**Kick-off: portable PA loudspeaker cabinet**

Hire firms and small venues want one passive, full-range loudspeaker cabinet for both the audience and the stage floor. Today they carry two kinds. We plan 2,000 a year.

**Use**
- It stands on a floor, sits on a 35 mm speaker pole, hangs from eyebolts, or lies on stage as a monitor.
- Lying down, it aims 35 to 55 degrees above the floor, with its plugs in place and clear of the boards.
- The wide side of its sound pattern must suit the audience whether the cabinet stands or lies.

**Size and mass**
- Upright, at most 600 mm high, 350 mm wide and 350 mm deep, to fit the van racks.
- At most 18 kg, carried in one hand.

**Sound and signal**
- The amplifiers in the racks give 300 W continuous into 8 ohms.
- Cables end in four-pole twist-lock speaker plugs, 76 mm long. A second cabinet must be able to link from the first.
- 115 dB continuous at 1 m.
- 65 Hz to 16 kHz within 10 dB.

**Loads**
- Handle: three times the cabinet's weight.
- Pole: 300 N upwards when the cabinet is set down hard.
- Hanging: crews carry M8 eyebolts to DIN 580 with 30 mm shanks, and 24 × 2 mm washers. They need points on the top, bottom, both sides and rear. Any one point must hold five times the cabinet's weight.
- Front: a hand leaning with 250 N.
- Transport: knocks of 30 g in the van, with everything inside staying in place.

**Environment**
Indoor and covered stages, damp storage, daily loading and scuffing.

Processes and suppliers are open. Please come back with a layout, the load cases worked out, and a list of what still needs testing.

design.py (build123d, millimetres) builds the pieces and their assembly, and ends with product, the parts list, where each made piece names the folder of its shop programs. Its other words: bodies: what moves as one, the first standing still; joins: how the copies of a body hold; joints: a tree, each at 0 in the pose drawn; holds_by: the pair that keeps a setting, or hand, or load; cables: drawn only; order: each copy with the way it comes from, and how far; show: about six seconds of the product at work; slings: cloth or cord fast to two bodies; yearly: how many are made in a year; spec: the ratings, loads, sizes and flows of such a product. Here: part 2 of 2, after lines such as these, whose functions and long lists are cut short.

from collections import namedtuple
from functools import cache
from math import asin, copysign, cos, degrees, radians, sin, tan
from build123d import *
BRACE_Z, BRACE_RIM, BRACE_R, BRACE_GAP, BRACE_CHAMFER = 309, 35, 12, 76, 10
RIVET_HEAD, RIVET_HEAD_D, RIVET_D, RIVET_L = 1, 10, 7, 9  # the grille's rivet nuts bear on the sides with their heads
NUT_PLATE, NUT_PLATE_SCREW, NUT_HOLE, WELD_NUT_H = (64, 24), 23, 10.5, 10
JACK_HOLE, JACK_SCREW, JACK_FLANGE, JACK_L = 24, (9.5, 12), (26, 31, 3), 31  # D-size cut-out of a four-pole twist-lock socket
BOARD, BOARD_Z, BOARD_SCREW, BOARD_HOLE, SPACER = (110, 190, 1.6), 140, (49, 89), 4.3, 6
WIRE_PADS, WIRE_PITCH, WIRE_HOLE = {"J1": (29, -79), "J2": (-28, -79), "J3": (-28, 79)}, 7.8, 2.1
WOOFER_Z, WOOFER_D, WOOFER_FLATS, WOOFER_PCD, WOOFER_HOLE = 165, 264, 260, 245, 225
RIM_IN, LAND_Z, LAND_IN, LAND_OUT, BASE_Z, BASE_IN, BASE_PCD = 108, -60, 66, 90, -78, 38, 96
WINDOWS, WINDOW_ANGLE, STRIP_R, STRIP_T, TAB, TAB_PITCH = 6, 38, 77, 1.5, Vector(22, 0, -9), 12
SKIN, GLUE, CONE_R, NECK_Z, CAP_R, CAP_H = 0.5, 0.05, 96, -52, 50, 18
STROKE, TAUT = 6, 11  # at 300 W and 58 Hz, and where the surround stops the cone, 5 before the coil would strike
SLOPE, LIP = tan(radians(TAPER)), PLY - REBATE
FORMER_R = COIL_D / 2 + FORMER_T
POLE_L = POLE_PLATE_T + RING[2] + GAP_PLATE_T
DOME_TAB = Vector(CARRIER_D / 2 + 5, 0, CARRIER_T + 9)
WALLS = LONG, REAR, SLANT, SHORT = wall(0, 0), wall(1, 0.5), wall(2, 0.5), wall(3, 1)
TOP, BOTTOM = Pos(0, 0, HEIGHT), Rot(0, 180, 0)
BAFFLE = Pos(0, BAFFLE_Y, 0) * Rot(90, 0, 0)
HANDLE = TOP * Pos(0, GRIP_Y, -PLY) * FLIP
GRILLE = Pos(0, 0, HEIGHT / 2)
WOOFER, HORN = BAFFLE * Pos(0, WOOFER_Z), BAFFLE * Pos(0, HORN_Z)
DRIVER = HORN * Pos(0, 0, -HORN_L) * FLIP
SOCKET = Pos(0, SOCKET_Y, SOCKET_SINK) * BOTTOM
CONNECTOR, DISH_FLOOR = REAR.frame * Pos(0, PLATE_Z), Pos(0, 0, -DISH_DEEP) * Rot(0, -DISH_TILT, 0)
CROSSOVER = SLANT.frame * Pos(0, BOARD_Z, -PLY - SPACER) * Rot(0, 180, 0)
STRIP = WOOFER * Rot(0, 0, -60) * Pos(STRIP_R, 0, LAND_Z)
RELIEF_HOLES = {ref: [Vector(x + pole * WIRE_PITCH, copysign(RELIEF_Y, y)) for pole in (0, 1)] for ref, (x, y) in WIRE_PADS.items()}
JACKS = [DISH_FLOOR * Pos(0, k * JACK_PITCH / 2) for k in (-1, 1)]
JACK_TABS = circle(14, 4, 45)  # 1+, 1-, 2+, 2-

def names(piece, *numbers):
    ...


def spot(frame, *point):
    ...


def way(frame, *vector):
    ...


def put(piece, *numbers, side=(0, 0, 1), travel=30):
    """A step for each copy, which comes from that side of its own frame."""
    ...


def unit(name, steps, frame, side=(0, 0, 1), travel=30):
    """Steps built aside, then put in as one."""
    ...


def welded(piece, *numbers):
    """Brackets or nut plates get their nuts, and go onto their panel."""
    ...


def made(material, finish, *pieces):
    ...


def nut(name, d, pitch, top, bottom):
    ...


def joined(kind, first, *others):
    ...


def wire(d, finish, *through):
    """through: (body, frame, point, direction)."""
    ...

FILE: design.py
def pad_end(ref, pole, out):
    """A wire leaves its pad under the board and rises through its relief hole; with out = -1 it arrives that way."""
    hole = RELIEF_HOLES[ref][pole]
    return [("cabinet", CROSSOVER, (hole.X, WIRE_PADS[ref][1], 0), (0, 0, -out)), ("cabinet", CROSSOVER, hole, (0, 0, out))][::out]

def jack_end(jack, tab, out):
    return "cabinet", CONNECTOR * JACKS[jack] * JACK_TABS[tab], (0, 0, -JACK_L), (0, 0, -out)


BACK, FRONT, BEHIND, ABOVE = (0, 0, -1), (0, -1, 0), (0, 1, 0), (0, 0, 1)
BY_WOOFER_HOLE = [way(CROSSOVER, 0, 0, 52), way(Location(), 28, 0, WOOFER_Z - BOARD_Z), way(BAFFLE, 0, 0, 300)]
WALL_NAMES = ["Long side-1", "Rear-1", "Wedge-1", "Short side-1"]
PAINT, BLACK, POLES = "#1e1e20 paint", "black zinc steel", list(enumerate(("red plastic", "black plastic")))
product = {
    "name": "Passive 10-inch two-way PA loudspeaker",
    "yearly": 2000,
    "pieces": {
        # The plywood is birch, the grille's foam reticulated, the seals' foam closed-cell, and the fabric resin-treated
        **made("plywood", PAINT, "Bottom", "Top", "Long side", "Short side", "Rear", "Wedge", "Baffle", "Right port wall", "Left port wall", "Batten"),
        **made("foam", "#141416 foam", "Grille foam", "Grille tape", "Batten pad", "Socket gasket", "Plate gasket", "Woofer gasket", "Horn gasket", "Throat gasket"),
        **made("mild steel S235", "zinc steel", "Bracket", "Nut plate", "Top plate", "Back plate", "Pole plate", "Gap plate"),
        **made("plywood", "plywood", "Brace"), **made("felt", "grey felt", "Damping"), **made("rubber EPDM", "#28282a rubber", "Foot"),
        **made("aluminium A380", "#444446 paint", "Pole socket"), **made("aluminium A380", PAINT, "Connector plate", "Basket"),
        **made("fabric", "#c8a030 fabric", "Spider"), **made("fabric", "#202020 fabric", "Surround"), **made("FR4", "green plastic", "Crossover"),
        **made("PA6-GF30", "black plastic", "Horn", "Driver cover"), **made("bakelite", "black plastic", "Phase plug"), **made("ABS", "black plastic", "Handle cup"),
        **made("structural steel S355", PAINT, "Grille"), **made("aluminium 5052-H32", "#6a6a68 paint", "Badge"),
        "Woofer magnet": {"bought": "ferrite ring magnet Y30 156 x 80 x 20", "material": "ferrite", "finish": "dark grey", "grams": 1380},
        "Driver magnet": {"bought": "ferrite ring magnet Y30 100 x 45 x 15", "material": "ferrite", "finish": "dark grey", "grams": 460},
        "Voice coil": {"bought": "voice coil 63.5 mm, 8 ohm, 300 W, copper-clad aluminium on glass fibre", "material": "aluminium", "finish": "copper", "grams": 10},
        "Cone": {"bought": "pressed paper cone, 10-inch, for a 63.5 mm coil", "material": "paper", "finish": "#202020 paint", "grams": 14},
        "Dust cap": {"bought": "pressed paper dust cap, 106 mm", "material": "paper", "finish": "#202020 paint", "grams": 3},
        "Bass coil": {"bought": "crossover coil 1.5 mH 8 A, ferrite core", "material": "copper", "finish": "copper", "grams": 230},
        "Treble coil": {"bought": "crossover coil 1.2 mH 2 A, air core", "material": "copper", "finish": "copper", "grams": 110},
        "Diaphragm": {"bought": "1.4-inch titanium diaphragm with coil and terminals, 8 ohm, 40 W", "material": "titanium", "finish": "aluminium", "grams": 9},
        "Terminal strip": {"bought": "loudspeaker terminal strip, two 6.3 mm tabs", "material": "phenolic laminate", "finish": "brown plastic", "grams": 3},
        "Speaker jack": {"bought": "four-pole twist-lock speaker socket, D size, 30 A, airtight, with flange seal", "material": "PA6-GF30", "finish": "black plastic", "grams": 14},
        "Spacer": {"bought": "nylon spacer 8 x 4.2 x 6", "material": "PA6", "finish": "white plastic"},
        # Machine screws go in with a medium thread-locking sealant, which holds them against shaking and makes their holes airtight
        "T-nut": nut("four-prong T-nut M5 x 8", 5, 0.8, 1.2, -8), "Weld nut": nut("ISO 21670 flanged weld nut M8", 8, 1.25, WELD_NUT_H, 0),
        "Rivet nut": nut("knurled flat-head rivet nut M5", 5, 0.8, -3, -RIVET_L), "Jack nut": {"bought": "ISO10511 M3"},
        "Rigging screw": {"bought": "ISO10642 M8x30", "finish": BLACK}, "Grille screw": {"bought": "ISO10642 M5x25", "finish": BLACK},
        "Flange screw": {"bought": "ISO10642 M5x16", "finish": BLACK}, "Baffle screw": {"bought": "ISO7045 M5x25", "finish": BLACK},
        "Foot screw": {"bought": "TAPPING 4.2x13", "finish": BLACK}, "Foot washer": {"bought": "ISO7089 M4", "finish": BLACK},
        "Bracket screw": {"bought": "TAPPING 3.5x13"}, "Cup screw": {"bought": "TAPPING 3.5x13"}, "Board screw": {"bought": "TAPPING 3.5x19"},
        "Coil screw": {"bought": "TAPPING 3.5x50", "material": "stainless steel 304", "finish": "stainless steel"},  # not magnetic
        "Jack screw": {"bought": "ISO7045 M3x12", "finish": BLACK}, "Cover screw": {"bought": "ISO7045 M3x8"}, "Strip screw": {"bought": "ISO7045 M3x6"},
        "Basket screw": {"bought": "ISO7045 M5x10"}, "Driver bolt": {"bought": "ISO4017 M6x14"},
        "Driver washer": {"bought": "ISO 7093 large washer M6, 18 x 1.6", "material": "steel", "finish": "zinc steel"},
    },
    "bodies": {"cabinet": ["Bottom-1"], "cone": ["Voice coil-1", "Cone-1", "Dust cap-1"]},

    "joins": [
        *joined("glue", "Bottom-1", *WALL_NAMES, "Baffle-1", "Batten-1"),
        *joined("glue", "Top-1", *WALL_NAMES, "Baffle-1", "Batten-2"),
        ["Top-1", "Handle cup-1", "glue"],  # bedded in polyurethane sealant; the bar alone carries the cabinet
        *joined("glue", "Brace-1", *WALL_NAMES, "Baffle-1", "Right port wall-1", "Left port wall-1"),
        *[[a, b, "glue"] for a, b in zip(WALL_NAMES, WALL_NAMES[1:])],
        *joined("glue", "Baffle-1", "Long side-1", "Short side-1", "Right port wall-1", "Left port wall-1", *names("Batten")),
        *joined("glue", "Long side-1", "Right port wall-1", *names("Damping", 1, 2)),
        ["Short side-1", "Left port wall-1", "glue"], ["Wedge-1", "Damping-3", "glue"],
        # The T-nuts hold by four prongs driven into the wood, the rivet nuts by a bulge behind the sheet; neither is drawn
        *joined("press", "Baffle-1", *names("T-nut")[:16]), *joined("press", "Bottom-1", *names("T-nut")[16:20]),
        *joined("press", "Rear-1", *names("T-nut")[20:]), *joined("crimp", "Grille-1", *names("Rivet nut")),
        *[[plate, weld_nut, "weld"] for plate, weld_nut in zip(sorted(2 * names("Bracket")) + names("Nut plate"), names("Weld nut"))],  # projection welds
        *joined("glue", "Grille-1", "Grille foam-1", *names("Grille tape")), ["Grille foam-1", "Badge-1", "glue"],
        *[[a, b, "glue"] for a, b in zip(names("Batten"), names("Batten pad"))],
        *joined("glue", "Crossover-1", "Bass coil-1", "Treble coil-1", *names("Spacer")),  # the coils' leads, soldered in the board, are not drawn
        # A gauge in each magnet's gap, and shims round the voice coil, centre them while the glue sets; the magnets are charged afterwards.
        *joined("glue", "Woofer magnet-1", "Top plate-1", "Back plate-1"), *joined("glue", "Basket-1", "Spider-1", "Surround-1"),
        *joined("glue", "Cone-1", "Voice coil-1", "Dust cap-1", "Surround-1"), ["Voice coil-1", "Spider-1", "glue"],
        *joined("glue", "Driver magnet-1", "Gap plate-1", "Pole plate-1"), ["Pole plate-1", "Phase plug-1", "glue"],
    ],
    "joints": [{"name": "stroke", "type": "slide", "on": "cabinet", "moves": "cone", "at": spot(WOOFER, 0, 0, BASE_Z),
                "axis": way(WOOFER, 0, 0, 1), "range": [-TAUT, TAUT], "holds_by": "load"}],
    "slings": [["Spider-1", "cabinet", "cone"], ["Surround-1", "cabinet", "cone"]],
    "cables": [  # jack to jack, jack to board, board to woofer, board to compression driver; push-on terminals and spare length are not drawn
        *[wire(3, POLES[tab % 2][1], jack_end(1, tab, 1), jack_end(0, tab, -1)) for tab in range(4)],
        *[wire(3, colour, jack_end(0, pole, 1), *pad_end("J1", pole, -1)) for pole, colour in POLES],
        *[wire(3, colour, *pad_end("J2", pole, 1), ("cabinet", Location(), (8 * pole - 35, 185, 92 + 6 * pole), (1, 0, 0)),
               *[("cabinet", STRIP, TAB + (0, (pole - 0.5) * TAB_PITCH, z), ABOVE) for z in (-55, 0)]) for pole, colour in POLES],
        *[wire(2, colour, *pad_end("J3", pole, 1), ("cabinet", Location(), (8 * pole - 30, 205, BRACE_Z), ABOVE),
               ("cabinet", DRIVER, ((2 * pole - 1) * DOME_TAB.X, 0, POLE_L + DOME_TAB.Z), BACK)) for pole, colour in POLES],
        *[wire(1.2, "copper", ("cabinet", STRIP, (TAB.X, (pole - 0.5) * TAB_PITCH, 4), (-1, 0, 2)),  # braids: a slack arch, then glued down the cone
               ("cone", STRIP, (CAP_R - STRIP_R, (pole - 0.5) * TAB_PITCH, 22), (-1, 0, -1)),
               ("cone", STRIP, (FORMER_R - STRIP_R, (pole - 0.5) * 2, 4), (-1, 0, 0))) for pole, _ in POLES],
    ],
    "order": [
        {"put": ["Bottom-1"]}, *put("T-nut", 17, 18, 19, 20), *welded("Bracket", 1, 2), *welded("Nut plate", 1, 2),
        *put("Bracket screw", 1, 2, 3, 4, 9, 10, 11, 12),
        *unit("baffle", put("Baffle") + put("T-nut", *range(1, 17)) + put("Brace", side=BEHIND)
              + put("Right port wall", side=BEHIND, travel=240) + put("Left port wall", side=BEHIND, travel=240), Location()),
        *put("Batten", 1),
        *unit("rear", put("Rear") + put("T-nut", 21, 22, 23, 24) + welded("Nut plate", 3, 4) + put("Bracket screw", 13, 14, 15, 16), REAR.frame),
        *put("Wedge"), *put("Long side", side=(-SLOPE, 0, 1)), *put("Short side", side=(SLOPE, 0, 1)), *put("Damping", travel=15),
        *unit("top", put("Top") + welded("Bracket", 3, 4) + put("Bracket screw", 5, 6, 7, 8) + put("Handle cup") + put("Cup screw"), TOP, travel=70),
        *put("Batten", 2, side=FRONT, travel=60),
        *put("Rigging screw"), *put("Foot"), *put("Foot washer"), *put("Foot screw"),
        {"group": "crossover", "steps": put("Crossover") + put("Bass coil") + put("Treble coil") + put("Spacer", side=BACK)},
        *[{"put": what, "path": BY_WOOFER_HOLE} for what in (["@crossover"], names("Board screw") + names("Coil screw"))],
        *put("Socket gasket"), *put("Pole socket", travel=90), *put("Flange screw", 1, 2, 3, 4), *put("Plate gasket"),
        *unit("connector plate", put("Connector plate") + put("Speaker jack", travel=40) + put("Jack screw") + put("Jack nut"), CONNECTOR, travel=50),
        *put("Flange screw", 5, 6, 7, 8), *put("Horn gasket"),
        *unit("horn", put("Pole plate") + put("Driver magnet") + put("Gap plate") + put("Phase plug") + put("Diaphragm") + put("Driver cover")
              + put("Cover screw") + put("Throat gasket") + put("Horn") + put("Driver washer", travel=10) + put("Driver bolt", travel=18), HORN, travel=200),
        *put("Woofer gasket"),
        *unit("woofer", put("Back plate") + put("Woofer magnet") + put("Top plate") + put("Basket") + put("Basket screw")
              + put("Terminal strip", side=(1, 0, 0)) + put("Strip screw") + put("Voice coil", travel=100) + put("Spider", travel=70)
              + put("Cone", travel=70) + put("Surround") + put("Dust cap", travel=50), WOOFER, travel=170),
        *put("Baffle screw"), *put("Batten pad"),
        *unit("grille", put("Grille") + put("Rivet nut", travel=15) + put("Grille tape") + put("Grille foam", side=FRONT) + put("Badge"), GRILLE, FRONT, 60),
        *put("Grille screw"),
    ],
    "show": [{"move": {"stroke": STROKE * k}, "seconds": 0.6} for k in (1, -1, 1, -1, 0.5, -0.5, 1, -1, 1, 0)],
    "spec": {"size": [532, None, None], "grams": 15000, "volts": 49, "watts": 300, "mates": [["Weld nut-1", "M8"], ["Pole plate-1", "PCD 76"]],
             "loads": [{"on": "Pole socket-1", "newtons": 300, "way": way(SOCKET, *BACK)},
                       {"on": "Weld nut-5", "newtons": 800, "way": way(TOP, *ABOVE)},  # five times the weight on one rigging point
                       {"on": "Top-1", "newtons": 480, "way": way(TOP, *ABOVE), "at": spot(HANDLE, 0, 0, 0)},  # three times the weight on the handle
                       {"on": "Grille-1", "newtons": 250, "way": way(GRILLE, *BEHIND)},  # a hand
                       {"on": "Pole plate-1", "newtons": 380, "way": way(DRIVER, *ABOVE)}]},  # a knock of 30 g on the compression driver
}
